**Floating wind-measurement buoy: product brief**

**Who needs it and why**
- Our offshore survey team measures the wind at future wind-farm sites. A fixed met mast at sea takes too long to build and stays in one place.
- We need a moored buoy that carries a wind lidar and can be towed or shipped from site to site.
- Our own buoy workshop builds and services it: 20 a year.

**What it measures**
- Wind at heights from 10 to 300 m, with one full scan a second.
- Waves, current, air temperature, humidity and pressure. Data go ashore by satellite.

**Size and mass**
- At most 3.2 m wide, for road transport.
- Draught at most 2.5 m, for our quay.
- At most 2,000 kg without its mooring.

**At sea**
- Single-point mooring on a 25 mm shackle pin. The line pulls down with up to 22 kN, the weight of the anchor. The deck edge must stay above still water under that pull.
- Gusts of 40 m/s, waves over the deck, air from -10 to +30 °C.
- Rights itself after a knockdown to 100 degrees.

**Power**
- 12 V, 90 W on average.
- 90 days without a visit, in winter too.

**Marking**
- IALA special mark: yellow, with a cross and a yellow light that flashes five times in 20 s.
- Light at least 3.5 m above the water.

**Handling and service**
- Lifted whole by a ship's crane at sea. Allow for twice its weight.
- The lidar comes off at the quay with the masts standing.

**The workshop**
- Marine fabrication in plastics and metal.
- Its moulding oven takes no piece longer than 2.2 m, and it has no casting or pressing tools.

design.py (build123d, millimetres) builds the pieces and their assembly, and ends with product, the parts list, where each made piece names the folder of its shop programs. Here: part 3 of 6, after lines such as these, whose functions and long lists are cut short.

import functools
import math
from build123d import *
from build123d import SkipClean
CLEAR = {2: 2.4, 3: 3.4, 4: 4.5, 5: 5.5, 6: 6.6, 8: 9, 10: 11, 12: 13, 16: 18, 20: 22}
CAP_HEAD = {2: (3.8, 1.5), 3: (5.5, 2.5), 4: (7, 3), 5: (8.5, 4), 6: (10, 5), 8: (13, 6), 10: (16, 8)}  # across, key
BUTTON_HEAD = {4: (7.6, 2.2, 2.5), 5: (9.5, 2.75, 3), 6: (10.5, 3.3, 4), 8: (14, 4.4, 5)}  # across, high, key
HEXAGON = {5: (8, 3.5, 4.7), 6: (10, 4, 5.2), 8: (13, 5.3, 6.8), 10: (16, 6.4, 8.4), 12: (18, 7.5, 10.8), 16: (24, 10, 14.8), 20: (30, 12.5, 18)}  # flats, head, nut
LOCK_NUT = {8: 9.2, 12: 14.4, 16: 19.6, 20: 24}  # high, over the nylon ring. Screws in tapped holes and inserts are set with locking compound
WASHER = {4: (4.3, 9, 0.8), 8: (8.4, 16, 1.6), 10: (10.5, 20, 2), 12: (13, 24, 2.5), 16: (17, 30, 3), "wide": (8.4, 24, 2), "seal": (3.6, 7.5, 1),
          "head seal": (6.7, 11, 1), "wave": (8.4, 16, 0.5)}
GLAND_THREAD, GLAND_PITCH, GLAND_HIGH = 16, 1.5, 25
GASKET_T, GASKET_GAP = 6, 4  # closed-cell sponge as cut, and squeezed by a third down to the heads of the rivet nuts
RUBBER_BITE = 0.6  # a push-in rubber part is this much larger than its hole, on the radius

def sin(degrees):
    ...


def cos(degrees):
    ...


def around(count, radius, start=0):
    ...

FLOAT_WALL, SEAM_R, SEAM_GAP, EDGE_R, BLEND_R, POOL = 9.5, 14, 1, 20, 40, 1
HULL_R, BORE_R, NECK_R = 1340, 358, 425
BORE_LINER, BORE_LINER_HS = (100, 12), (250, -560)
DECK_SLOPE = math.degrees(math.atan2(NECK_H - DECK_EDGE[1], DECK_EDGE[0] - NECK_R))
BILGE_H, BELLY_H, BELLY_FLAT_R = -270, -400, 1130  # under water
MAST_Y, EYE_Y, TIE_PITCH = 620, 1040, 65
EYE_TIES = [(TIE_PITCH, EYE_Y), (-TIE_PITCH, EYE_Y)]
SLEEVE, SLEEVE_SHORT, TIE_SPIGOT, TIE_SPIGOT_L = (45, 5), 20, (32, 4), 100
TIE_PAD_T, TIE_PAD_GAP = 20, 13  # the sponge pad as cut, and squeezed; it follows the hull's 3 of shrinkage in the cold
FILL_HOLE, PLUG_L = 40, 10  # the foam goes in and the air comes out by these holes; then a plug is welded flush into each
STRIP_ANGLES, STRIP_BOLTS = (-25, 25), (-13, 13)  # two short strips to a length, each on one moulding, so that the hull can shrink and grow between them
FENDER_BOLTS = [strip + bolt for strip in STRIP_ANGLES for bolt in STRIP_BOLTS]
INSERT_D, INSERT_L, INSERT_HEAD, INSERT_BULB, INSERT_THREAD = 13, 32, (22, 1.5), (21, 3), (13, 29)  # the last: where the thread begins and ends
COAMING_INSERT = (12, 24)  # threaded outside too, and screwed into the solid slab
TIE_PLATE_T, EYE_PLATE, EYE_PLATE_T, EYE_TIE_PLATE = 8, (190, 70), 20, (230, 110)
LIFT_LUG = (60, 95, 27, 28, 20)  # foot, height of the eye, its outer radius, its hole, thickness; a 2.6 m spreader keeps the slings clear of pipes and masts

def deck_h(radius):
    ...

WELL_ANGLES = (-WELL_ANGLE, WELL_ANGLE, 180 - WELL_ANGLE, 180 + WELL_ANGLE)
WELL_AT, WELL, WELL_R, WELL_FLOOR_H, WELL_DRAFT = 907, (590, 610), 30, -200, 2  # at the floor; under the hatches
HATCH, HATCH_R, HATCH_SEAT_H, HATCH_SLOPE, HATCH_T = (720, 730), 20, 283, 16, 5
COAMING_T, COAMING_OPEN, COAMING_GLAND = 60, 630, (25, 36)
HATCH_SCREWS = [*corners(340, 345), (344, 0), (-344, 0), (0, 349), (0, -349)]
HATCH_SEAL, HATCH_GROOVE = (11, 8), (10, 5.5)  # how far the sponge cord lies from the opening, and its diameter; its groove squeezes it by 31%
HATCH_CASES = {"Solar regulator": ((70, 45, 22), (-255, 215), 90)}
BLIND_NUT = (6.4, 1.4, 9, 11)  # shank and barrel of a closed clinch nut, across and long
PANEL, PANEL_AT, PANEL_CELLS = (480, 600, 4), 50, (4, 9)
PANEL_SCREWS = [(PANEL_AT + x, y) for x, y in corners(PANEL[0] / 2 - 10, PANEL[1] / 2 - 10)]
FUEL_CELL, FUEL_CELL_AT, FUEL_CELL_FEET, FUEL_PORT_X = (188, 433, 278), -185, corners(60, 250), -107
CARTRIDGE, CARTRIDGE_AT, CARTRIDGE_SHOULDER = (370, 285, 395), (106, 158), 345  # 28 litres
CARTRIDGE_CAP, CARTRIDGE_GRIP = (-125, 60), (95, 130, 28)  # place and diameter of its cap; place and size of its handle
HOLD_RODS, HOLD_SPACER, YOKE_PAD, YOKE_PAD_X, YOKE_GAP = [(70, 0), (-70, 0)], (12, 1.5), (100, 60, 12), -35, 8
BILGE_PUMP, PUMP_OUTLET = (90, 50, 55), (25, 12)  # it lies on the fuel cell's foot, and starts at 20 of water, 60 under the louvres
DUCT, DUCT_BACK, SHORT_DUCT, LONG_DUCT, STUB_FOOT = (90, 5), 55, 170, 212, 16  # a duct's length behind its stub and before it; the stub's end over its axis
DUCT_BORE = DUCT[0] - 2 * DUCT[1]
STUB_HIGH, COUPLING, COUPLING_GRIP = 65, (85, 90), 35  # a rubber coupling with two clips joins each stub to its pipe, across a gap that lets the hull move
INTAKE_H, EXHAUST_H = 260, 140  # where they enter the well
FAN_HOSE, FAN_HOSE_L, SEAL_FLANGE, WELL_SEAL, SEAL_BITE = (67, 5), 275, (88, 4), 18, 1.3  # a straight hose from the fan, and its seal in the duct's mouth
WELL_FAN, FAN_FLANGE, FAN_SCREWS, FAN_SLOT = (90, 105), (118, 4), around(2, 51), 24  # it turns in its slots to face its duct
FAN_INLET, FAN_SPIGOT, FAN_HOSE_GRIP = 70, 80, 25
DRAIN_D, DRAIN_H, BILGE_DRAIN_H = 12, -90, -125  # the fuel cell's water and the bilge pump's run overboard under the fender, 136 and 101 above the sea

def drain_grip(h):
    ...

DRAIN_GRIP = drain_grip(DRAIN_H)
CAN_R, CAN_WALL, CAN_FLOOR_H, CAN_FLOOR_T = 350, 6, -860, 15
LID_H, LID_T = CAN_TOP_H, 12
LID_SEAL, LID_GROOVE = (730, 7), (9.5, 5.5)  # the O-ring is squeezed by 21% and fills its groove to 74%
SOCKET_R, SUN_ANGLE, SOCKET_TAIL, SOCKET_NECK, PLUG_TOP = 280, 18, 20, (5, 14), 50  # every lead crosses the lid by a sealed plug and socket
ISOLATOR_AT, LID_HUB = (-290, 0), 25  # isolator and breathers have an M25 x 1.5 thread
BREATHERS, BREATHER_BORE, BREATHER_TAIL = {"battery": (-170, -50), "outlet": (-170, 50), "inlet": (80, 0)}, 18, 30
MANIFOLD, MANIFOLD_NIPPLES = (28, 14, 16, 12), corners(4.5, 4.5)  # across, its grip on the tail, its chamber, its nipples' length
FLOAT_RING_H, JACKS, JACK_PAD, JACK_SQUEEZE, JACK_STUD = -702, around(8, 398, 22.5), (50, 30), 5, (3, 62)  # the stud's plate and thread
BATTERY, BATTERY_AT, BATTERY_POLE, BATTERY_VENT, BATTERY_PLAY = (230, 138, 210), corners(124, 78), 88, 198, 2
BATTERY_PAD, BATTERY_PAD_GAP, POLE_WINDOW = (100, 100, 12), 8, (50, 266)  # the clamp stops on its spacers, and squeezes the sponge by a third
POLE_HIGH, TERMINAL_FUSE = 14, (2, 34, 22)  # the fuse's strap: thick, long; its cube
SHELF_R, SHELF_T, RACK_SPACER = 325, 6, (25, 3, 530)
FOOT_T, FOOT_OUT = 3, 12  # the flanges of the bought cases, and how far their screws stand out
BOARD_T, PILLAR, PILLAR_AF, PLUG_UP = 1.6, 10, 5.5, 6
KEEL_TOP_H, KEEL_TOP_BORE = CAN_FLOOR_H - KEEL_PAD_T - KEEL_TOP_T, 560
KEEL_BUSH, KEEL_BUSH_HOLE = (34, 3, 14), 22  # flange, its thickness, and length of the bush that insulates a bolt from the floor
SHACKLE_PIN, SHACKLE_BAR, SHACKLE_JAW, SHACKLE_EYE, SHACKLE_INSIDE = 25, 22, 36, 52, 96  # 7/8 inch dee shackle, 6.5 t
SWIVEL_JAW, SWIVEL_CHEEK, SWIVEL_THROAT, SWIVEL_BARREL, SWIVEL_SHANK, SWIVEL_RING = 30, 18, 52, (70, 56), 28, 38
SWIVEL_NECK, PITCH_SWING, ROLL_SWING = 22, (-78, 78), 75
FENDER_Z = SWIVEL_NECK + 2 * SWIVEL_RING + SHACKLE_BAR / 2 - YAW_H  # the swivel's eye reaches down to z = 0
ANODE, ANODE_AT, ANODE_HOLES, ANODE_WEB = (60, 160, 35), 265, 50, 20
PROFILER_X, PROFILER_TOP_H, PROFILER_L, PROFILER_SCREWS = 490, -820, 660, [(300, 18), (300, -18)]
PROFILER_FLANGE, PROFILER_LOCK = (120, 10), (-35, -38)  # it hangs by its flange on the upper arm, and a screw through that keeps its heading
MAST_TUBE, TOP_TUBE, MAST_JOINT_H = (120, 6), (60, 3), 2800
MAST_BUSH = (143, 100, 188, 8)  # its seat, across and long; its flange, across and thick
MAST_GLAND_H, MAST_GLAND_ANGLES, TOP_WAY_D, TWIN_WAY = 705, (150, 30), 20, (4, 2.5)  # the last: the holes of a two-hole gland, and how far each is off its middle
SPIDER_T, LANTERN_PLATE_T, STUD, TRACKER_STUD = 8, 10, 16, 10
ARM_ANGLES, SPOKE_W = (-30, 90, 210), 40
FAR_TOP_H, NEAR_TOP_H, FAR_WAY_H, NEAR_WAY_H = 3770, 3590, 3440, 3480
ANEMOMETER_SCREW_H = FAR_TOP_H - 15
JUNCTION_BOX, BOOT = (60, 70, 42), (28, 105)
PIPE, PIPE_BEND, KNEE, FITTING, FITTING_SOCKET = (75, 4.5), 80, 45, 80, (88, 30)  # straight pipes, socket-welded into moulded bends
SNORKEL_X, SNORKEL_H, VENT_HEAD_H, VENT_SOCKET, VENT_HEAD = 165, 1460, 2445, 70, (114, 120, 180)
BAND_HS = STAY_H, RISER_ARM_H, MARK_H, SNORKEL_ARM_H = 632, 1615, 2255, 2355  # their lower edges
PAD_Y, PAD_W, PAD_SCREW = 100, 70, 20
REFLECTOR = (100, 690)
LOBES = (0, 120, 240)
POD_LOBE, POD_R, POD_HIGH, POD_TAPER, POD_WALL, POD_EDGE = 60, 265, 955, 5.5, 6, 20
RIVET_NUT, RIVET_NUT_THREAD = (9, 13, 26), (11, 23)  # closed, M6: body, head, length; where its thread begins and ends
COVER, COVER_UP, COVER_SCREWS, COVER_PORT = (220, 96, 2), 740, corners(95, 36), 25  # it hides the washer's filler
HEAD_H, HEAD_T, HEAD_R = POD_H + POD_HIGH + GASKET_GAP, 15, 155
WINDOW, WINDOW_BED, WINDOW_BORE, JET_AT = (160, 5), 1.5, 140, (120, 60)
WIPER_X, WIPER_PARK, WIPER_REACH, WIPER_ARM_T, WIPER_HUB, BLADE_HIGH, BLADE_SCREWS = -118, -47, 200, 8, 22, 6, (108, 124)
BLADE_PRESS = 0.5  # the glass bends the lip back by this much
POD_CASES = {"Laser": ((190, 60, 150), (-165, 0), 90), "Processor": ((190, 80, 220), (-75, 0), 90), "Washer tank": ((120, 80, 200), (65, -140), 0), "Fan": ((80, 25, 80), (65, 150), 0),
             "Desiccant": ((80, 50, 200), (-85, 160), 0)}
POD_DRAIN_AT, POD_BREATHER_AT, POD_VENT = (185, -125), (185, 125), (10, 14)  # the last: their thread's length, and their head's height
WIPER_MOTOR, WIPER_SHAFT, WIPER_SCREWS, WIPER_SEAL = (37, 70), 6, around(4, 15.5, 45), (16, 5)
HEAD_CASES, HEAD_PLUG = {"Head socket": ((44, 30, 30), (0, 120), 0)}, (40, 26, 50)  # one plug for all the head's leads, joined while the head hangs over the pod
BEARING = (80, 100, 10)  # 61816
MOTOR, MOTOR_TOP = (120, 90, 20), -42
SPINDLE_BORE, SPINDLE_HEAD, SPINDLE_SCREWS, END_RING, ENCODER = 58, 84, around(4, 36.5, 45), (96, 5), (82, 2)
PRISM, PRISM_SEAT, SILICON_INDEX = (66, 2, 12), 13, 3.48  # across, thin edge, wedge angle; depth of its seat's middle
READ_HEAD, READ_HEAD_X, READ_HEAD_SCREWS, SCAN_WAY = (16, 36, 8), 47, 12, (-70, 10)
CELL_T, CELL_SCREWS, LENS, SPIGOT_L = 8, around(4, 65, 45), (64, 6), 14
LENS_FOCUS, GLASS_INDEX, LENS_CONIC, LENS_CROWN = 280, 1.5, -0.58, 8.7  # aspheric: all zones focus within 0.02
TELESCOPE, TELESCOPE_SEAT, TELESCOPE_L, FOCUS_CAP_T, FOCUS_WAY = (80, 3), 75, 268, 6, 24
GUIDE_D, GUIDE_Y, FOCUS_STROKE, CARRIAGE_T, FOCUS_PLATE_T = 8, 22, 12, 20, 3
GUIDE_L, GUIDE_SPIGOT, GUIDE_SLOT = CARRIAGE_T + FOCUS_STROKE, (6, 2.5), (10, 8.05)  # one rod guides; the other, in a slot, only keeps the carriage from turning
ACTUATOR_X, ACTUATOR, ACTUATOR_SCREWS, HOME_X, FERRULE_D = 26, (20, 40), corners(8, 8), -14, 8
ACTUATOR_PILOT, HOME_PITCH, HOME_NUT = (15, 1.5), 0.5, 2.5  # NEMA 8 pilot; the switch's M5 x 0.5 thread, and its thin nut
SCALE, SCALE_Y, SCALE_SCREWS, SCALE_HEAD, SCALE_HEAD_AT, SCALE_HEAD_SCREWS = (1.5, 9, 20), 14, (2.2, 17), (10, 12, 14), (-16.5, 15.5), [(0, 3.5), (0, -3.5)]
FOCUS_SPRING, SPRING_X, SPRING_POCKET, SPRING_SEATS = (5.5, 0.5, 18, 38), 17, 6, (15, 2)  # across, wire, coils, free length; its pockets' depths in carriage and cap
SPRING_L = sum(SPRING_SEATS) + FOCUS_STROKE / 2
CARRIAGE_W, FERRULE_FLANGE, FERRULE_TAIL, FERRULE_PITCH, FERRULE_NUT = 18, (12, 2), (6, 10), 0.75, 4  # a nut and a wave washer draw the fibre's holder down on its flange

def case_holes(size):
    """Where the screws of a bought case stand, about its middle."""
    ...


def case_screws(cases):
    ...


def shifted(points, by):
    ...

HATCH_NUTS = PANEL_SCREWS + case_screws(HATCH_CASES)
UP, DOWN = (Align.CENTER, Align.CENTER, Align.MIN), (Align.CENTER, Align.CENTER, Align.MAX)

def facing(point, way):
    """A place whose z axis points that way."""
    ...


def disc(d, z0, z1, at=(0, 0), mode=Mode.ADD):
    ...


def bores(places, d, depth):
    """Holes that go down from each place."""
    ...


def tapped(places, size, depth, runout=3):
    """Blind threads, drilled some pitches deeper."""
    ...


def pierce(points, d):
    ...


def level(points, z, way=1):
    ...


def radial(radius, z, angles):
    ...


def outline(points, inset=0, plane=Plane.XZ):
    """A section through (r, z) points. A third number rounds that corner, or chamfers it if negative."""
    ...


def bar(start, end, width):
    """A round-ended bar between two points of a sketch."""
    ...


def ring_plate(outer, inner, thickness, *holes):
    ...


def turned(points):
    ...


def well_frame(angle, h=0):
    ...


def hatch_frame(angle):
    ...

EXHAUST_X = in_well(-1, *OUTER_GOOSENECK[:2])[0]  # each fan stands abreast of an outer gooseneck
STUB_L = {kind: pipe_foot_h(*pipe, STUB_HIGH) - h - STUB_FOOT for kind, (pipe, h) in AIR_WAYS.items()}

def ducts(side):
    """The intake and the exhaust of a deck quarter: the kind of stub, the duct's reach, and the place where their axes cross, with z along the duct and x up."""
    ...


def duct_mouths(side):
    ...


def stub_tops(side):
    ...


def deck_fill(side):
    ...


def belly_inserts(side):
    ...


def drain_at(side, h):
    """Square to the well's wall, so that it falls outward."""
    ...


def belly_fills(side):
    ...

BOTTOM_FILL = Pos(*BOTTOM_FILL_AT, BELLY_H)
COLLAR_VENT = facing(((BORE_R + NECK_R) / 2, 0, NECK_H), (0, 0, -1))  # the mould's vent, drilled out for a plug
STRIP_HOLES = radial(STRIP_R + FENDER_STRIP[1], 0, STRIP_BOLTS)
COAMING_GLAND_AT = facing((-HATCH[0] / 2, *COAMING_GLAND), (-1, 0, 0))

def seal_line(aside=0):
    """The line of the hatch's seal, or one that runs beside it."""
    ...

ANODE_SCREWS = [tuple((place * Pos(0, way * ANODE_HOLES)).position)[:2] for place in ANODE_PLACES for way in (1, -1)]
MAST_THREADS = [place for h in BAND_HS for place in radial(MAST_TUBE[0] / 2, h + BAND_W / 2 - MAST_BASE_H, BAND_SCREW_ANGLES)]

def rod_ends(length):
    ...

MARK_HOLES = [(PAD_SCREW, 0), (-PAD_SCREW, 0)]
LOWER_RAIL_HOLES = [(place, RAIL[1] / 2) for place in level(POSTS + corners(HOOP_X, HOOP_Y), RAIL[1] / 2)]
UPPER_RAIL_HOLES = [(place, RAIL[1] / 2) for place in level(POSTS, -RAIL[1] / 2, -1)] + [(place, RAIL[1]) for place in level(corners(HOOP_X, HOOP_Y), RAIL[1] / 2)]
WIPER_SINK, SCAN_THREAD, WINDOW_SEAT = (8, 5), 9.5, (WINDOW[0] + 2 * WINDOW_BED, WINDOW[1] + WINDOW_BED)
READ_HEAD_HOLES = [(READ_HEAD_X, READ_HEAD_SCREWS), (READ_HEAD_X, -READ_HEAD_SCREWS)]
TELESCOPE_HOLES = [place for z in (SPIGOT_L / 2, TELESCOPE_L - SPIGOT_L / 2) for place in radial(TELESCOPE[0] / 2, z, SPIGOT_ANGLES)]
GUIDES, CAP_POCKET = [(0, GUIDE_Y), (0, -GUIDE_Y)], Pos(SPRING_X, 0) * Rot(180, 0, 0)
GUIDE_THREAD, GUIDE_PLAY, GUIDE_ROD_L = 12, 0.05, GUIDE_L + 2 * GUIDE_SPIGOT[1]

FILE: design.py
def make_guide_rod():
    """Its spigots stand in reamed holes of cap and plate."""
    r, spigot, step = (GUIDE_D - GUIDE_PLAY) / 2, GUIDE_SPIGOT[0] / 2 - 0.01, GUIDE_SPIGOT[1]
    with BuildPart() as part:
        revolve(outline([(0, 0), (spigot, 0, -0.3), (spigot, step), (r, step, -0.2), (r, step + GUIDE_L, -0.2), (spigot, step + GUIDE_L), (spigot, GUIDE_ROD_L, -0.3), (0, GUIDE_ROD_L)]))
        tapped(rod_ends(GUIDE_ROD_L), 4, GUIDE_THREAD)
    return part.part


def focus_outline(back, front):
    with BuildSketch() as sketch:
        bar(*GUIDES, CARRIAGE_W)
        bar((back, 0), (ACTUATOR_X, 0), front)
        fillet([v for v in sketch.vertices() if abs(abs(v.Y) - front / 2) < 0.01 and abs(abs(v.X) - CARRIAGE_W / 2) < 0.01], 4)
    return sketch.sketch


HOME_TARGET, TARGET_THREAD = Pos(HOME_X, 0) * Rot(180, 0, 0), 7.5  # a steel screw for the home switch to sense
SCALE_AT, SCALE_THREAD = Pos(-CARRIAGE_W / 2, SCALE_Y), 5.5
SCALE_HOLES = [facing((0, way * SCALE_SCREWS[0], SCALE_SCREWS[1]), (-1, 0, 0)) for way in (1, -1)]


def guide_slot():
    with BuildSketch() as sketch:
        with Locations(GUIDES[1]):
            SlotOverall(*GUIDE_SLOT, rotation=90)
    return sketch.sketch


def make_focus_carriage():
    with BuildPart() as part:
        extrude(focus_outline(HOME_X, 10), amount=CARRIAGE_T)
        bores(level([GUIDES[0], (0, 0)], CARRIAGE_T), GUIDE_D, CARRIAGE_T)
        extrude(guide_slot(), amount=CARRIAGE_T, mode=Mode.SUBTRACT)
        bores([Pos(ACTUATOR_X, 0, CARRIAGE_T)], 3, CARRIAGE_T)
        bores([Pos(SPRING_X, 0, CARRIAGE_T)], SPRING_POCKET, SPRING_SEATS[0])
        tapped([SCALE_AT * hole for hole in SCALE_HOLES], 2, SCALE_THREAD)
        tapped([HOME_TARGET], 5, TARGET_THREAD)
    return part.part


def make_focus_plate():
    with BuildPart() as part:
        with BuildSketch():
            add(focus_outline(HOME_X, 32))
            pierce(GUIDES, GUIDE_SPIGOT[0])
            bar((SCALE_HEAD_AT[0], 0), shifted(SCALE_HEAD_SCREWS, SCALE_HEAD_AT)[0], SCALE_HEAD[0] + 2)
            pierce(shifted(SCALE_HEAD_SCREWS, SCALE_HEAD_AT), CLEAR[2])
            pierce([(0, 0)], WASHER["wave"][1] + 2)
            pierce([(ACTUATOR_X, 0)], ACTUATOR_PILOT[0])
            pierce(shifted(ACTUATOR_SCREWS, (ACTUATOR_X, 0)), CLEAR[2])
            pierce([(HOME_X, 0)], 5)
        extrude(amount=FOCUS_PLATE_T)
    return part.part


def make_focus_spring():
    across, wire, *_ = FOCUS_SPRING
    return ring_plate(across, across - 2 * wire, SPRING_L)


# ================================================================ bought parts
def hexagon(flats, z0, z1, mode=Mode.ADD):
    with BuildSketch(Plane.XY.offset(z0)) as sketch:
        RegularPolygon(flats / 2, 6, major_radius=False)
    extrude(sketch.sketch, amount=z1 - z0, mode=mode)


def block(size, radius, z, at=(0, 0), mode=Mode.ADD):
    with BuildSketch(Plane.XY.offset(z)) as sketch:
        with Locations(at):
            RectangleRounded(size[0], size[1], radius)
    extrude(sketch.sketch, amount=size[2], mode=mode)


@functools.cache
def make_screw(standard, size, length):
    with BuildPart() as part:
        disc(size, -length, 0)
        if standard == "ISO4017":
            hexagon(HEXAGON[size][0], 0, HEXAGON[size][1])
        elif standard == "ISO4762":
            disc(CAP_HEAD[size][0], 0, size)
            hexagon(CAP_HEAD[size][1], size * 0.45, size, Mode.SUBTRACT)
        elif standard == "ISO7380":
            across, high, key = BUTTON_HEAD[size]
            revolve(outline([(0, 0), (across / 2, 0), (across / 2, high * 0.2), (across * 0.4, high * 0.7), (key * 0.62, high), (0, high)]))
            hexagon(key, high * 0.3, high, Mode.SUBTRACT)
        elif standard == "ISO4026":
            hexagon(size / 2, -size / 2, 0, Mode.SUBTRACT)
    return part.part


@functools.cache
def make_nut(size, high=None):
    flats, _, usual = HEXAGON[size]
    with BuildPart() as part:
        hexagon(flats, 0, high or usual)
        disc(size, 0, high or usual, mode=Mode.SUBTRACT)
    return part.part


@functools.cache
def make_lock_nut(size):
    flats, _, high = HEXAGON[size]
    with BuildPart() as part:
        add(make_nut(size))
        revolve(outline([(size / 2, high), (0.47 * flats, high), (0.4 * flats, LOCK_NUT[size]), (size / 2, LOCK_NUT[size])]))
    return part.part


def make_washer(size):
    return ring_plate(WASHER[size][1], WASHER[size][0], WASHER[size][2])


def make_insert():
    """As set, about the hull's face: the wall lies between head and bulb."""
    r, (head, high), (bulb, thick), (begin, end), wall = INSERT_D / 2, INSERT_HEAD, INSERT_BULB, INSERT_THREAD, FLOAT_WALL
    return turned([(0, -INSERT_L), (r, -INSERT_L, -1), (r, -wall - thick), (bulb / 2, -wall - thick), (bulb / 2, -wall - 0.1), (r, -wall), (r, 0), (head / 2, 0), (head / 2, high),
                   (4.5, high), (4.5, -begin), (4, -begin), (4, -end), (0, -end)])


def make_coaming_insert():
    d, length = COAMING_INSERT
    return turned([(0, -length), (d / 2, -length, -0.5), (d / 2, 0), (4, 0), (4, 2 - length), (0, 2 - length)])


def make_rivet_nut():
    """As set, about the top of its head: the pod's wall lies between head and bulb."""
    (body, head, length), (begin, end), wall = RIVET_NUT, RIVET_NUT_THREAD, GASKET_GAP + POD_WALL
    return turned([(0, -length), (body / 2, -length, -1), (body / 2, -wall - 2), (head / 2, -wall - 2), (head / 2, -wall - 0.3), (body / 2, -wall), (body / 2, -GASKET_GAP),
                   (head / 2, -GASKET_GAP), (head / 2, 0), (3.5, 0), (3.5, -begin), (3, -begin), (3, -end), (0, -end)])


def make_blind_nut():
    """About the face that bears on the sheet."""
    shank, sunk, barrel, length = BLIND_NUT
    return turned([(2.5, -sunk), (shank / 2, -sunk), (shank / 2, 0), (barrel / 2, 0), (barrel / 2, length, -1), (0, length), (0, length - 1.5), (2.5, length - 1.5)])


def make_bore_liner():
    width, thick = BORE_LINER
    with BuildPart() as part:
        with BuildSketch():
            Circle(CAN_R + thick)
            Circle(CAN_R, mode=Mode.SUBTRACT)
            split(bisect_by=Plane.YZ.offset(100))
        extrude(amount=width)
    return part.part


def make_mast_bush():
    """About the face of its flange; it grips both the trunk and the mast."""
    (seat, length, flange, thick), bore = MAST_BUSH, MAST_TUBE[0] / 2 - RUBBER_BITE
    return turned([(bore, -length), (seat / 2, -length, -3), (seat / 2, 0), (flange / 2, 0), (flange / 2, thick, 5), (bore, thick, -2)])


def make_hatch_seal():
    with BuildPart() as part:
        with BuildSketch(Plane.XZ):
            with Locations((COAMING_OPEN / 2 + HATCH_SEAL[0], 0)):
                Circle(HATCH_SEAL[1] / 2)
        sweep(path=seal_line().face().outer_wire())
    return part.part


def make_lid_seal():
    bore, cord = LID_SEAL
    with BuildPart() as part:
        Torus((bore + cord) / 2, cord / 2)
    return part.part


def make_shelf_buffer():
    """An edge trim whose bulb steadies the rack in the canister."""
    lip, bulb = SHELF_R - 8, CAN_R - CAN_WALL + RUBBER_BITE
    return turned([(lip, -3), (bulb, -3, 5), (bulb, SHELF_T + 3, 5), (lip, SHELF_T + 3), (lip, SHELF_T - RUBBER_BITE), (SHELF_R, SHELF_T), (SHELF_R, 0), (lip, RUBBER_BITE)])


def make_well_seal():
    (flange, thick), seat, way = SEAL_FLANGE, DUCT_BORE / 2 + SEAL_BITE, FAN_HOSE[0] / 2 - RUBBER_BITE / 2
    return turned([(way, -WELL_SEAL), (seat, -WELL_SEAL, -1.5), (seat, 0), (flange / 2, 0), (flange / 2, thick, 2), (way, thick, -1)])


def clipped_hose(bore, across, length, clips):
    """A rubber sleeve that grips a pipe of that bore, with worm-drive clips."""
    with BuildPart() as part:
        revolve(outline([(bore / 2 - RUBBER_BITE, 0, -1), (across / 2, 0), (across / 2, length), (bore / 2 - RUBBER_BITE, length, -1)]))
        with Locations(*[(0, 0, z - 6) for z in clips]):
            add(ring_plate(across + 2, across - 2, 12))
    return part.part


def make_pipe_coupling():
    across, length = COUPLING
    return clipped_hose(PIPE[0], across, length, (COUPLING_GRIP / 2, length - COUPLING_GRIP / 2))


def past_bend(angle):
    return Pos(PIPE_BEND, 0) * Rot(0, angle, 0) * Pos(-PIPE_BEND, 0)


def make_pipe_bend(angle):
    """About the bottom of one socket; it sets out along z and bends towards +x."""
    across, deep = FITTING_SOCKET
    with BuildPart() as part:
        with BuildSketch():
            Circle(FITTING / 2)
            Circle(PIPE[0] / 2 - PIPE[1], mode=Mode.SUBTRACT)
        revolve(axis=Axis((PIPE_BEND, 0, 0), (0, 1, 0)), revolution_arc=angle)
        with Locations(Rot(180, 0, 0), past_bend(angle)):
            add(ring_plate(across, PIPE[0] + 0.2, deep))
    return part.part


FAN_AXIS, FAN_OUTLET = EXHAUST_H - WELL_FLOOR_H - INSERT_HEAD[1] - FUEL_CELL[2], FAN_HOSE[0] - 2 * FAN_HOSE[1]


def make_well_fan():
    """It sucks from the fuel cell under its flange, and blows along +y."""
    (across, high), outlet = WELL_FAN, facing((0, FAN_SPIGOT, FAN_AXIS), (0, 1, 0))
    with BuildPart() as part:
        with BuildSketch():
            Circle(FAN_FLANGE[0] / 2)
            for angle in (0, 180):
                SlotArc(Edge.make_circle(FAN_SCREWS[0][0], start_angle=-FAN_SLOT, end_angle=FAN_SLOT), CLEAR[5], rotation=angle, mode=Mode.SUBTRACT)
        extrude(amount=FAN_FLANGE[1])
        disc(across, 0, high)
        fillet(part.edges().group_by(Axis.Z)[-1], 6)
        with Locations(outlet):
            Cylinder(FAN_OUTLET / 2, FAN_SPIGOT, align=DOWN)
        disc(FAN_INLET, 0, high - 8, mode=Mode.SUBTRACT)
        bores([outlet], FAN_OUTLET - 4, FAN_SPIGOT)
    return part.part


def make_fan_hose():
    return clipped_hose(FAN_OUTLET, FAN_HOSE[0], FAN_HOSE_L, [FAN_HOSE_GRIP / 2])


PUMP_FEET = [(x, 0) for x, _ in FUEL_CELL_FEET[:2]]


def make_bilge_pump():
    """It draws through the slots round its foot."""
    (length, width, high), (x, tail) = BILGE_PUMP, PUMP_OUTLET
    with BuildPart() as part:
        block((2 * PUMP_FEET[0][0] + 20, 28, FOOT_T), 8, 0)
        block(BILGE_PUMP, 12, 0)
        fillet(part.edges().group_by(Axis.Z)[-1], 8)
        with GridLocations(12, width, 5, 2):
            Box(5, 12, 15, align=UP, mode=Mode.SUBTRACT)
        disc(7, high, high + tail, (x, 0))
        bores(level(PUMP_FEET, FOOT_T), CLEAR[8], FOOT_T)
    return part.part


def make_yoke_pad():
    with BuildPart() as part:
        block(YOKE_PAD, 5, 0)
    return part.part


def make_jack_pad():
    return turned([(0, 0), (JACK_PAD[0] / 2, 0), (JACK_PAD[0] / 2, JACK_PAD[1], 3), (0, JACK_PAD[1])])


def make_jack_stud():
    """About the face that the rubber is bonded to."""
    plate, length = JACK_STUD
    return turned([(0, -plate - length), (6, -plate - length, -1), (6, -plate), (JACK_PAD[0] / 2, -plate), (JACK_PAD[0] / 2, 0), (0, 0)])


def make_battery_pad():
    with BuildPart() as part:
        block(BATTERY_PAD, 5, 0)
    return part.part


def make_keel_bush():
    (across, flange, length), bore, seat = KEEL_BUSH, 8.2, KEEL_BUSH_HOLE / 2 - 0.2
    return turned([(bore, -length), (seat, -length, -0.5), (seat, 0), (across / 2, 0), (across / 2, flange), (bore, flange)])


DRAIN_TAIL = 24


def make_drain():
    """A through-hull fitting, about its flange, which has a slanted washer; a duckbill in the flange keeps the sea out."""
    end, r = -DRAIN_GRIP - DRAIN_TAIL, DRAIN_D / 2
    with BuildPart() as part:
        revolve(outline([(r, -1), (12, -1), (12, 5, 3), (r, 5)]))
        split(bisect_by=Plane(origin=(0, 0, 0), z_dir=(-sin(WELL_DRAFT), 0, cos(WELL_DRAFT))))
        revolve(outline([(2.5, end), (3.5, end), (3.5, end + 10), (r, end + 10), (r, 5), (2.5, 5)]))
    return part.part


FILLER_L = 34


def make_filler():
    """The tank breathes through its cap, outside the pod."""
    seat = COVER_PORT / 2 + RUBBER_BITE
    return turned([(4, -FILLER_L), (6, -FILLER_L), (6, -14), (seat, -14, -1.5), (seat, 0), (20, 0), (20, 3, 1.5), (0.5, 3), (0.5, 0), (4, 0)])


def make_pod_vent():
    """The body of the pod's breather and of its drain, about the face that seals; membrane and valve lie behind its windows."""
    tail, high = POD_VENT
    with BuildPart() as part:
        hexagon(22, 0, high)
        disc(GLAND_THREAD, -tail, 0)
        disc(10, -tail, high - 3, mode=Mode.SUBTRACT)
        with Locations((0, 0, high - 5)):
            Box(6, 30, 4, mode=Mode.SUBTRACT)
    return part.part


def make_grommet():
    way, seat = TOP_WAY_D / 2 - 2, TOP_WAY_D / 2 + RUBBER_BITE
    return turned([(way, -7), (seat, -7, -1), (seat, 0), (way + 5, 0), (way + 5, 3, 1), (way, 3, 1)])


def make_gland(ways=((0, 0),), d=10):
    with BuildPart() as part:
        revolve(outline([(0, -8), (8, -8), (8, 0), (7.6, 0), (7.6, 6), (10.6, 6), (10.6, GLAND_HIGH, -2.5), (0, GLAND_HIGH)]))
        hexagon(19, 0, 3.5)
        bores(level(ways, GLAND_HIGH), d, GLAND_HIGH + 8)
    return part.part


def make_twin_gland():
    return make_gland([(TWIN_WAY[1], 0), (-TWIN_WAY[1], 0)], TWIN_WAY[0] + 0.1)


def make_lid_socket():
    """About its flange, which seals on the lid with an O-ring of its own."""
    flange, neck = SOCKET_NECK
    with BuildPart() as part:
        disc(GLAND_THREAD, -SOCKET_TAIL, flange + neck)
        hexagon(22, 0, flange)
    return part.part


def make_lid_plug():
    flange, neck = SOCKET_NECK
    return turned([(GLAND_THREAD / 2, flange), (11, flange, -1), (11, flange + 20, -1), (9, flange + 20), (7, PLUG_TOP), (0, PLUG_TOP),
                   (0, flange + neck + 3), (GLAND_THREAD / 2, flange + neck + 3)])


def make_isolator():
    with BuildPart() as part:
        revolve(outline([(0, -LID_T - 10), (LID_HUB / 2, -LID_T - 10), (LID_HUB / 2, 0), (26, 0), (26, 30, 4), (0, 30)]))
        block((56, 12, 22), 5, 30)
    return part.part


def make_breather():
    """A tail for a hose below, and four windows under its cap."""
    bore, hub = BREATHER_BORE / 2, LID_HUB / 2
    with BuildPart() as part:
        revolve(outline([(bore, -BREATHER_TAIL), (bore + 1.5, -BREATHER_TAIL), (bore + 1.5, -LID_T), (hub, -LID_T), (hub, 0), (16, 0), (16, 70), (22, 70), (22, 52),
                         (25, 52), (25, 80, 6), (0, 80), (0, 70), (bore, 70)]))
        with Locations((0, 0, 62)), PolarLocations(12, 4):
            Box(10, 8, 12, mode=Mode.SUBTRACT)
    return part.part


def make_gas_manifold():
    """About the end of the breather's tail, which its clip grips."""
    (across, grip, deep, nipple), bore = MANIFOLD, BREATHER_BORE / 2 + 1.5 - RUBBER_BITE
    with BuildPart() as part:
        revolve(outline([(0, -deep), (across / 2, -deep, 2), (across / 2, grip), (bore, grip, -1), (bore, 4 - deep), (0, 4 - deep)]))
        with Locations((0, 0, 3)):
            add(ring_plate(across + 2, across - 2, 9))
        for middle in MANIFOLD_NIPPLES:
            disc(5, -deep - nipple, -deep, middle)
        bores(level(MANIFOLD_NIPPLES, 0), 3, deep + nipple)
    return part.part


def make_head_plug():
    with BuildPart() as part:
        block(HEAD_PLUG, 5, 0)
        chamfer(part.edges().group_by(Axis.Z)[-1], 4)
    return part.part


def make_tube_sensor():
    with BuildPart() as part:
        hexagon(7, 0, 6)
        disc(4, -TELESCOPE[1], 0)
    return part.part


def make_pillar():
    with BuildPart() as part:
        hexagon(PILLAR_AF, 0, PILLAR)
        disc(3, -6, 0)
        bores([Pos(0, 0, PILLAR)], 3, 7)
    return part.part


def make_case(size, fins=0):
    """A splash-proof case on a flange, with a seam under its lid."""
    length, width, high = size
    with BuildPart() as part:
        block((length + 4 * FOOT_OUT - 4, width, FOOT_T), 5, 0)
        block((length, width, high - 10), 6, 0)
        block((length - 2, width - 2, high), 5, 0)
        block((length, width, 9), 6, high - 9)
        bores(level(case_holes(size), FOOT_T), CLEAR[5], FOOT_T)
        if fins:
            with Locations((0, 0, high)), GridLocations((length - 30) / fins, 1, fins, 1):
                Box(5, width, 6, align=DOWN, mode=Mode.SUBTRACT)
    return part.part


def make_washer_tank():
    size = POD_CASES["Washer tank"][0]
    with BuildPart() as part:
        add(make_case(size))
        disc(40, size[2], size[2] + 16, (-30, 0))  # filler cap
        disc(26, size[2], size[2] + 30, (35, 0))  # pump
    return part.part

def make_fan():
    size = POD_CASES["Fan"][0]
    with BuildPart() as part:
        block((size[0] + 4 * FOOT_OUT - 4, size[1], FOOT_T), 5, 0)
        block(size, 2, 0)
        bores(level(case_holes(size), FOOT_T), CLEAR[5], FOOT_T)
        with BuildSketch(Plane.XZ):
            with Locations((0, size[2] / 2 + 1)):
                Circle(36)
                Circle(16, mode=Mode.SUBTRACT)
                for angle in (0, 60, 120):
                    Rectangle(74, 6, rotation=angle, mode=Mode.SUBTRACT)
        extrude(amount=size[1], both=True, mode=Mode.SUBTRACT)
    return part.part


POLES = level([(BATTERY_POLE, 0), (-BATTERY_POLE, 0)], BATTERY[2] + POLE_HIGH)


def make_battery():
    with BuildPart() as part:
        block(BATTERY, 6, 0)
        with Locations(*POLES):
            Cylinder(9, POLE_HIGH, align=DOWN)
        bores(POLES, 6, 12)
    return part.part


def make_terminal_fuse():
    """A strap that lies on the pole, with the fuse on its far end."""
    thick, reach, cube = TERMINAL_FUSE
    with BuildPart() as part:
        with BuildSketch():
            bar((0, 0), (0, -reach), 18)
            pierce([(0, 0)], CLEAR[6])
        extrude(amount=thick)
        block((cube, cube, cube), 3, 0, (0, -reach))
    return part.part


CELL_FAN_X = EXHAUST_X - FUEL_CELL_AT
CELL_FAN_HOLES = level(shifted(FAN_SCREWS, (CELL_FAN_X, 0)), FUEL_CELL[2])


def make_fuel_cell():
    """Its cooling air comes in at both ends, and leaves with the exhaust through the top."""
    width, length, high = FUEL_CELL
    with BuildPart() as part:
        block((width - 20, 2 * FUEL_CELL_FEET[0][1] + 30, 4), 10, 0)
        block(FUEL_CELL, 25, 0)
        fillet(part.edges().group_by(Axis.Z)[-1], 6)
        with Locations((0, 0, high / 2)):
            Box(110, length - 12, 120, mode=Mode.SUBTRACT)
            with GridLocations(20, 1, 6, 1):  # louvres
                Box(10, length, 120, mode=Mode.SUBTRACT)
        disc(FAN_INLET, high / 2, high, (CELL_FAN_X, 0), Mode.SUBTRACT)
        bores(CELL_FAN_HOLES, 5, 12)
        bores(level(FUEL_CELL_FEET, 4), CLEAR[8], 4)
    return part.part


def make_cartridge():
    with BuildPart() as part:
        block((*CARTRIDGE[:2], CARTRIDGE_SHOULDER), 35, 0)
        fillet(part.edges().filter_by(Plane.XY), 22)
        disc(CARTRIDGE_CAP[1], CARTRIDGE_SHOULDER, CARTRIDGE[2] - 10, (CARTRIDGE_CAP[0], 0))
        with BuildSketch(Plane.XZ):  # handle
            with Locations((CARTRIDGE_GRIP[0], CARTRIDGE_SHOULDER + 10)):
                RectangleRounded(CARTRIDGE_GRIP[1], 2 * (CARTRIDGE[2] - CARTRIDGE_SHOULDER - 10), 20)
                RectangleRounded(94, 44, 10, mode=Mode.SUBTRACT)
        extrude(amount=CARTRIDGE_GRIP[2] / 2, both=True)
    return part.part


def make_solar_panel():
    length, width, thick = PANEL
    rows, columns = PANEL_CELLS
    with BuildPart() as part:
        block(PANEL, 6, 0)
        with BuildSketch(Plane.XY.offset(thick)):  # the gaps between the cells
            with GridLocations((length - 44) / rows, 1, rows + 1, 1):
                Rectangle(3, width - 41)
            with GridLocations(1, (width - 44) / columns, 1, columns + 1):
                Rectangle(length - 41, 3)
        extrude(amount=-0.6, mode=Mode.SUBTRACT)
        bores(level(shifted(PANEL_SCREWS, (-PANEL_AT, 0)), thick), CLEAR[5], thick)
    return part.part


def make_anode():
    with BuildPart() as part:
        block(ANODE, 15, 0)
        fillet(part.edges().group_by(Axis.Z)[-1], 10)
        places = level([(0, ANODE_HOLES), (0, -ANODE_HOLES)], ANODE[2])
        bores(places, CLEAR[8], ANODE[2])
        bores(places, 20, ANODE[2] - ANODE_WEB)
    return part.part


def make_profiler():
    with BuildPart() as part:
        revolve(outline([(0, 0), (PIPE[0] / 2, 0, -3), (PIPE[0] / 2, -PROFILER_L + 30), (58, -PROFILER_L + 10), (58, -PROFILER_L - 25), (20, -PROFILER_L - 45), (0, -PROFILER_L - 45)]))
        disc(20, 0, 25)
        seat = KEEL_TOP_H - PROFILER_TOP_H
        disc(PROFILER_FLANGE[0], seat, seat + PROFILER_FLANGE[1])
        bores(level([PROFILER_LOCK], seat + PROFILER_FLANGE[1]), CLEAR[6], PROFILER_FLANGE[1])
        for angle in LOBES:  # three transducers
            with Locations(Pos(0, 0, -PROFILER_L - 8) * Rot(0, 0, angle) * Rot(0, 155, 0) * Pos(-17, 0, 0)):
                Cylinder(22, 44, align=UP)
    return part.part


SHACKLE_SPAN, SHACKLE_THREAD, SPLIT_PIN, SPLIT_PIN_AT = SHACKLE_JAW / 2 + SHACKLE_BAR, 36, 4, 26.5


def make_shackle():
    """About its pin, which lies along x."""
    side, crown = SHACKLE_JAW / 2 + SHACKLE_BAR / 2, SHACKLE_JAW / 2 - SHACKLE_INSIDE
    with BuildPart() as part:
        with BuildLine(Plane.XZ):
            Line((side, -18), (side, crown))
            RadiusArc((side, crown), (-side, crown), side)
            Line((-side, crown), (-side, -18))
        with BuildSketch(Plane(origin=(side, 0, -18))):
            Circle(SHACKLE_BAR / 2)
        sweep()
        with Locations((side, 0, 0), (-side, 0, 0)):
            Cylinder(SHACKLE_EYE / 2, SHACKLE_BAR + 0.4, rotation=(0, 90, 0))
        Cylinder(SHACKLE_PIN / 2, 200, rotation=(0, 90, 0), mode=Mode.SUBTRACT)
    return part.part


def make_shackle_bolt(grip):
    """Head on z = 0; its end is threaded M20 for the nut, and drilled for a split pin behind it."""
    with BuildPart() as part:
        hexagon(36, 0, 14)
        disc(SHACKLE_PIN, -grip, 0)
        disc(20, -grip - SHACKLE_THREAD, -grip)
        with Locations((0, 0, -grip - SPLIT_PIN_AT)):
            Cylinder(SPLIT_PIN / 2, SHACKLE_PIN, rotation=(0, 90, 0), mode=Mode.SUBTRACT)
    return part.part


def make_split_pin():
    """As set, along z through the middle of its bolt, with both legs spread."""
    wire = SPLIT_PIN / 2 - 0.15
    with BuildPart() as part:
        disc(2 * wire, -12, 11.5)
        with Locations((0, 0, 13.6)):
            Torus(2.8, wire / 2, rotation=(0, 90, 0))
        with Locations(*[Pos(0, way * 0.6, -11) * Rot(way * 65, 0, 0) for way in (1, -1)]):
            Cylinder(wire / 2, 10, align=DOWN)
    return part.part


def make_swivel_jaw():
    """About its pin, which lies along y."""
    across, high = SWIVEL_BARREL
    with BuildPart() as part:
        with BuildSketch(Plane.XZ):
            bar((0, 0), (0, -SWIVEL_THROAT + 8), 54)
        extrude(amount=SWIVEL_JAW / 2 + SWIVEL_CHEEK, both=True)
        disc(across, -SWIVEL_THROAT - high, -SWIVEL_THROAT)
        with Locations((0, 0, -SWIVEL_THROAT)):
            Box(100, SWIVEL_JAW, 100, align=UP, mode=Mode.SUBTRACT)
        Cylinder(SHACKLE_PIN / 2, 200, rotation=(90, 0, 0), mode=Mode.SUBTRACT)
        disc(SWIVEL_SHANK + 0.2, -SWIVEL_THROAT - high, -SWIVEL_THROAT - 10, mode=Mode.SUBTRACT)
        disc(SWIVEL_SHANK + 18.4, -SWIVEL_THROAT - high + 25, -SWIVEL_THROAT - high + 40.1, mode=Mode.SUBTRACT)
    return part.part


def make_swivel_eye():
    """About the lower face of the swivel's barrel."""
    with BuildPart() as part:
        disc(SWIVEL_SHANK, -SWIVEL_NECK - 6, 40)
        disc(SWIVEL_SHANK + 18, 25, 40)
        disc(SWIVEL_SHANK + 18, -10, -0.1)
        with Locations((0, 0, -SWIVEL_NECK - SWIVEL_RING)):
            Torus(SWIVEL_RING, SHACKLE_BAR / 2, rotation=(90, 0, 0))
    return part.part


def make_vent_head():
    """An air-pipe head: a float ball shuts it under a wave, and side shields keep off spray."""
    length, width, high = VENT_HEAD
    with BuildPart() as part:
        block((length, width, high - 14), 28, VENT_SOCKET + 4)
        block((length + 10, width + 10, 14), 32, VENT_SOCKET + high - 10)
        fillet(part.edges().group_by(Axis.Z)[-1], 9)
        for way in (1, -1):
            block((26, width - 24, high - 36), 10, VENT_SOCKET + 12, (way * (length / 2 + 8), 0))
            block((9, width - 44, high - 52), 3, VENT_SOCKET + 12, (way * (length / 2 + 11), 0), Mode.SUBTRACT)
        disc(PIPE[0] + 18, 0, VENT_SOCKET + 4)
        disc(PIPE[0] + 0.2, 0, VENT_SOCKET, mode=Mode.SUBTRACT)
        disc(PIPE[0] - 2 * PIPE[1], 0, VENT_SOCKET + high - 30, mode=Mode.SUBTRACT)
        with Locations((0, 0, VENT_SOCKET + high - 70)):
            Box(length + 24, 44, 44, mode=Mode.SUBTRACT)
    return part.part


REFLECTOR_SPAN = SNORKEL_ARM_H - RISER_ARM_H


def make_reflector():
    """About its lower pair of screws; the lugs lie on y = 0."""
    d, length = REFLECTOR
    low = (REFLECTOR_SPAN - length) / 2
    with BuildPart() as part:
        disc(d, low, low + length, (0, d / 2 + 1))
        fillet(part.edges().filter_by(GeomType.CIRCLE), 12)
        for z, inward in ((0, 1), (REFLECTOR_SPAN, -1)):
            with Locations((0, 1.5, z + inward * 30)):
                Box(2 * PAD_SCREW + 24, 3, 84)
            bores([facing((x, 3, z), (0, 1, 0)) for x, _ in MARK_HOLES], CLEAR[6], 3)
    return part.part


def make_anemometer():
    """Ultrasonic, two axes; its spigot stands in the topmast."""
    inside = TOP_TUBE[0] / 2 - TOP_TUBE[1] - 0.1
    with BuildPart() as part:
        revolve(outline([(0, -30), (inside, -30, -1), (inside, 0), (32, 0), (32, 18), (71, 40), (71, 52, 4), (0, 52)]))
        for at in around(4, 58, 45):
            disc(8, 52, 108, at)
        revolve(outline([(0, 108), (71, 108, 3), (71, 118, 3), (0, 124)]))
        bores(radial(inside, ANEMOMETER_SCREW_H - FAR_TOP_H, ARM_ANGLES), 5, 12)
    return part.part


STUD_L = 26


def aerial(points):
    """A body on a threaded stud, which reaches down through its seat."""
    return turned([(0, -STUD_L), (STUD / 2, -STUD_L), (STUD / 2, 0), *points])


def make_satellite_aerial():
    return aerial([(18, 0), (18, 30), (15, 34), (15, 315, 10), (0, 315)])


def make_air_probe():
    """In a louvred radiation shield."""
    plates = [p for k in range(6) for p in ((16, 8 + 15 * k), (30, 8 + 15 * k), (22, 17 + 15 * k), (16, 17 + 15 * k))]
    return aerial([(16, 0), *plates, (0, 96)])


def make_pressure_inlet():
    return aerial([(14, 0), (14, 20), (8, 24), (8, 125), (28, 140), (28, 175), (12, 190), (12, 300, 5), (0, 300)])


def make_whip_aerial():
    return aerial([(15, 0), (15, 60), (11, 66), (11, 150), (4, 165), (2, 920), (0, 920)])


def make_position_aerial():
    return aerial([(44, 0), (44, 16, 6), (25, 28, 20), (0, 30)])


def make_boot():
    """The plug that screws onto a sensor's stud and holds it."""
    with BuildPart() as part:
        revolve(outline([(STUD / 2, 0), (BOOT[0] / 2, 0), (BOOT[0] / 2, -BOOT[1] + 30), (6, -BOOT[1]), (0, -BOOT[1]), (0, -STUD_L), (STUD / 2, -STUD_L)]))
    return part.part


def make_junction_box():
    with BuildPart() as part:
        block(JUNCTION_BOX, 8, -JUNCTION_BOX[2])
        bores([Pos()], STUD, STUD_L)
    return part.part


def make_tracker():
    return turned([(0, -LANTERN_PLATE_T), (TRACKER_STUD / 2, -LANTERN_PLATE_T), (TRACKER_STUD / 2, 0), (26, 0), (26, 40), (32, 46), (32, 180, 14), (0, 180)])


def make_lantern():
    lens = [p for k in range(6) for p in ((22, 78 + 12 * k), (26, 84 + 12 * k))]
    return turned([(0, -14), (4, -14), (4, 0), (16, 0), (24, 30), (24, 72), *lens, (22, 150), (26, 152), (26, 170, 8), (0, 172)])


def make_window():
    return ring_plate(WINDOW[0], 0, WINDOW[1])


def make_window_bed():
    seat, pane = WINDOW_SEAT[0] / 2, WINDOW[0] / 2
    return turned([(WINDOW_BORE / 2, 0), (seat, 0), (seat, WINDOW_SEAT[1]), (pane, WINDOW_SEAT[1]), (pane, WINDOW_BED), (WINDOW_BORE / 2, WINDOW_BED)])


def make_prism():
    d, edge, wedge = PRISM
    with BuildPart() as part:
        disc(d, 0, d / 2)
        split(bisect_by=Plane(origin=(-d / 2, 0, edge), z_dir=(-sin(wedge), 0, cos(wedge))), keep=Keep.BOTTOM)
    return part.part


def make_lens():
    """Flat towards the fibre; the other face is part of an ellipsoid."""
    curve = LENS_FOCUS * (GLASS_INDEX - 1)
    across, along = curve / math.sqrt(1 + LENS_CONIC), curve / (1 + LENS_CONIC)
    with BuildPart() as part:
        with BuildSketch(Plane.XZ):
            with Locations((0, LENS_CROWN - along)):
                Ellipse(across, along)
            Rectangle(LENS[0] / 2, 2 * LENS_CROWN, align=(Align.MIN, Align.MIN), mode=Mode.INTERSECT)
        revolve()
    return part.part


def make_bearing_ring(outer):
    """Half of a 61816, with the shield's recess in each face."""
    pitch, high = (BEARING[0] + BEARING[1]) / 4, BEARING[2]
    way, race = (1, BEARING[1] / 2) if outer else (-1, BEARING[0] / 2)
    land, gap = race - way * 3, pitch + way * 0.02
    return turned([(race, 0, -0.6), (race, high, -0.6), (land, high), (land, high - 0.5), (gap, high - 0.5), (gap, 0.5), (land, 0.5), (land, 0)])


def make_stator():
    with BuildPart() as part:
        with BuildSketch():
            Circle(MOTOR[0] / 2)
            Circle(MOTOR[1] / 2, mode=Mode.SUBTRACT)
            with PolarLocations(MOTOR[1] / 2 + 2, 24):
                Rectangle(8, 2, mode=Mode.SUBTRACT)
        extrude(amount=MOTOR[2])
    return part.part


def make_rotor():
    return ring_plate(MOTOR[1] - 1, BEARING[0], MOTOR[2])


def make_encoder_ring():
    return ring_plate(END_RING[0], ENCODER[0], ENCODER[1])


def make_read_head():
    with BuildPart() as part:
        block((*READ_HEAD[:2], 3), 2, 0)
        block((READ_HEAD[0] - 4, 14, READ_HEAD[2]), 2, 0)
        bores(level(shifted(READ_HEAD_HOLES, (-READ_HEAD_X, 0)), 3), CLEAR[3], 3)
    return part.part


WIPER_ARM_Z = HEAD_T + BLADE_HIGH


def make_wiper_motor():
    with BuildPart() as part:
        disc(WIPER_MOTOR[0], -26, 0)
        disc(WIPER_MOTOR[0] - 3, -WIPER_MOTOR[1], -26)
        block((16, 16, 16), 2, -20, (0, WIPER_MOTOR[0] / 2 + 3))  # the park switch, worked by a cam on the output shaft
        bores([Pos()], WIPER_SHAFT + 0.05, 14)
        bores(level(WIPER_SCREWS, 0), 3, 8)
    return part.part


def make_wiper_shaft():
    top = WIPER_ARM_Z + WIPER_ARM_T
    with BuildPart() as part:
        disc(WIPER_SHAFT, -14, top)
        with Locations((-WIPER_SHAFT / 2, 0, top)):  # the flat for the set screw
            Box(1, WIPER_SHAFT, WIPER_ARM_T + 2, align=DOWN, mode=Mode.SUBTRACT)
    return part.part


def make_shaft_seal():
    return ring_plate(WIPER_SEAL[0], WIPER_SHAFT, WIPER_SEAL[1])


def make_wiper_blade():
    with BuildPart() as part:
        with BuildSketch(Plane.YZ.offset(32)):
            Polygon((-0.5, -BLADE_PRESS), (0.5, -BLADE_PRESS), (1.5, 2), (4, 2), (4, BLADE_HIGH), (-4, BLADE_HIGH), (-4, 2), (-1.5, 2), align=None)
        extrude(amount=WIPER_REACH - 32)
        bores(level([(x, 0) for x in BLADE_SCREWS], BLADE_HIGH), 3, 4)
    return part.part


def make_jet():
    """It squirts along -x."""
    with BuildPart() as part:
        revolve(outline([(1, -HEAD_T - 8), (3, -HEAD_T - 8), (3, 0), (7, 0), (7, 9, 4), (0, 9), (0, 6), (1, 6)]))
        bores([facing((-8, 0, 4), (-1, 0, 0))], 1, 8)
    return part.part


def make_actuator():
    """A size 8 stepper with its lead screw inside; about its flange."""
    with BuildPart() as part:
        block((ACTUATOR[0], ACTUATOR[0], ACTUATOR[1]), 2, -ACTUATOR[1])
        disc(ACTUATOR_PILOT[0] - 0.04, 0, ACTUATOR_PILOT[1])
        disc(5.05, 4 - ACTUATOR[1], ACTUATOR_PILOT[1], mode=Mode.SUBTRACT)
        bores(level(ACTUATOR_SCREWS, 0), 2, 5)
    return part.part


def make_plunger():
    """About the shoulder that bears on the carriage."""
    with BuildPart() as part:
        disc(5, -ACTUATOR[1] + 4, 0)
        disc(3, 0, 8)
    return part.part


def make_home_switch():
    return turned([(0, -0.5), (2.5, -0.5), (2.5, -22), (0, -22)])


FERRULE_R = FERRULE_D / 2 - 0.02


def make_ferrule():
    """The fibre ends 2 over the flange."""
    (flange, thick), (threaded, tail), top = FERRULE_FLANGE, FERRULE_TAIL, CARRIAGE_T
    return turned([(0, -tail), (2.5, -tail), (2.5, -threaded), (FERRULE_D / 2, -threaded, -0.3), (FERRULE_D / 2, 0), (FERRULE_R, 0), (FERRULE_R, top), (flange / 2, top),
                   (flange / 2, top + thick), (1.25, top + thick), (1.25, top + thick + 2), (0, top + thick + 2)])


def make_focus_scale():
    """Its back lies on x = 0."""
    with BuildPart() as part:
        Box(*SCALE, align=(Align.MAX, Align.CENTER, Align.MIN))
        bores([hole * Pos(0, 0, SCALE[0]) for hole in SCALE_HOLES], CLEAR[2], SCALE[0])
    return part.part


def make_scale_head():
    with BuildPart() as part:
        block(SCALE_HEAD, 1, 0)
        bores(level(SCALE_HEAD_SCREWS, 0, -1), 2, 5)
    return part.part


# ================================================================ where every copy stands
PLACES = {}


def at(h, x=0, y=0):
    return Pos(x, y, FENDER_Z + h)


def place(name, *places):
    PLACES.setdefault(name, []).extend(places)


def on(frames, places):
    return [frame * p for frame in frames for p in places]


def spin(*angles):
    return [Rot(0, 0, a) for a in angles]


def lift(z):
    return Pos(0, 0, z)


FLIP = Rot(180, 0, 0)
HULL = at(0)
HALVES = on([HULL], spin(0, 180))
for name in ("Deck right", "Deck left", "Belly right", "Belly left", "Float bottom", "Collar", "Deck foam right", "Deck foam left", "Belly foam right", "Belly foam left", "Bottom foam"):
    place(name, *HALVES)
FENDERS = on([HULL], spin(0, 90, 180, 270))
place("Fender", *FENDERS)
place("Insert", *on(HALVES, belly_inserts(-1) + belly_inserts(1)))
DUCTS = []  # for each well, its intake and its exhaust: duct, plug, stub and coupling
for half in HALVES:
    for side in (-1, 1):
        DUCTS.append([])
        for (kind, reach, cross), top in zip(ducts(side), stub_tops(side)):
            names = "Short duct" if reach == SHORT_DUCT else "Long duct", "Duct plug", f"{kind} stub", "Pipe coupling"
            for name, where in zip(names, (cross * lift(-DUCT_BACK), cross * lift(-DUCT_BACK), top * lift(-STUB_L[kind]), top * lift(-COUPLING_GRIP))):
                place(name, half * where)
            DUCTS[-1].append([f"{name}-{len(PLACES[name])}" for name in names])
place("Well seal", *on(HALVES, [duct_mouths(side)[1] for side in (-1, 1)]))
FILLED = {"Float bottom": [BOTTOM_FILL], "Belly right": belly_fills(-1), "Belly left": belly_fills(1), "Deck right": [deck_fill(-1)], "Deck left": [deck_fill(1)], "Collar": [COLLAR_VENT]}
FOAM_PLUGS = {}  # for each moulding, its plugs
for k, half in enumerate(HALVES, 1):
    for name, fills in FILLED.items():
        for fill in fills:
            place("Foam plug", half * fill * lift(-PLUG_L))
            FOAM_PLUGS.setdefault(f"{name}-{k}", []).append(f"Foam plug-{len(PLACES['Foam plug'])}")
for h in (DRAIN_H, BILGE_DRAIN_H):
    drains = on(HALVES, [drain_at(-1, h), drain_at(1, h)])
    place("Drain", *drains)
    place("Drain nut", *on(drains, [lift(-drain_grip(h)) * FLIP]))
place("Fender sleeve", *on(FENDERS, radial(HULL_R + INSERT_HEAD[1], 0, FENDER_BOLTS)))
STRIPS = on(FENDERS, spin(*STRIP_ANGLES))
place("Fender strip", *STRIPS)
place("Fender screw", *on(STRIPS, STRIP_HOLES))

# Ties: the lifting eyes bridge the seam on deck, tie plates under the hull
SIDES = on([HULL], spin(180, 0))  # near, far
EYE_ROD, EYE_TIE_H = 730, BELLY_H - TIE_PAD_GAP - TIE_PLATE_T
EYES = on(SIDES, [Pos(0, EYE_Y, deck_h(EYE_Y)) * Rot(-DECK_SLOPE, 0, 0)])
EYE_TOP_H = deck_h(EYE_Y) + EYE_PLATE_T / cos(DECK_SLOPE)
place("Eye plate", *EYES)
place("Lifting lug", *on(EYES, [Pos(-LIFT_LUG[4] / 2, 0, EYE_PLATE_T) * Plane.YZ.location]))
place("Eye sleeve", *on(SIDES, [Pos(x, y, BELLY_H + SLEEVE_SHORT) * Rot(0, 0, 90) for x, y in EYE_TIES]))
place("Tie spigot", *on(SIDES, level(EYE_TIES, BELLY_H - TIE_PAD_GAP)))
place("Eye pad", *on(SIDES, [Pos(0, EYE_Y, BELLY_H - TIE_PAD_GAP)]))
place("Eye tie plate", *on(SIDES, [Pos(0, EYE_Y, EYE_TIE_H)]))
place("Eye tie rod", *on(SIDES, level(EYE_TIES, EYE_TOP_H - 2)))
place("Eye nut", *on(SIDES, level(EYE_TIES, EYE_TIE_H, -1)))

# Wells
SEATS, FLOORS = [HULL * hatch_frame(a) for a in WELL_ANGLES], [HULL * well_frame(a, WELL_FLOOR_H) for a in WELL_ANGLES]
HATCHES = on(SEATS, [lift(COAMING_T)])
HOLD_ROD, HOLD_ROD_FOOT = 400, -25
place("Coaming", *SEATS)
place("Coaming gland", *on(SEATS, [COAMING_GLAND_AT]))
place("Coaming insert", *on(HATCHES, level(HATCH_SCREWS, 0)))
place("Hatch seal", *on(HATCHES, [lift(HATCH_SEAL[1] / 2 - HATCH_GROOVE[1])]))
place("Hatch", *HATCHES)
place("Hatch washer", *on(HATCHES, level(HATCH_SCREWS, HATCH_T)))
place("Hatch screw", *on(PLACES["Hatch washer"], [lift(WASHER["wide"][2])]))
place("Blind nut", *on(HATCHES, level(HATCH_NUTS, 0, -1)))
place("Solar regulator", *on(HATCHES, [Pos(x, y, HATCH_T) * Rot(0, 0, turn) for _, (x, y), turn in HATCH_CASES.values()]))
place("Solar panel", *on(HATCHES, [Pos(PANEL_AT, 0, HATCH_T)]))
place("Panel screw", *on(HATCHES, level(PANEL_SCREWS, HATCH_T + PANEL[2]) + level(case_screws(HATCH_CASES), HATCH_T + FOOT_T)))
place("Fuel cell", *on(FLOORS, [Pos(FUEL_CELL_AT, 0, INSERT_HEAD[1])]))
place("Bilge pump", *on(PLACES["Fuel cell"], [Pos(0, -FUEL_CELL_FEET[0][1], 4)]))
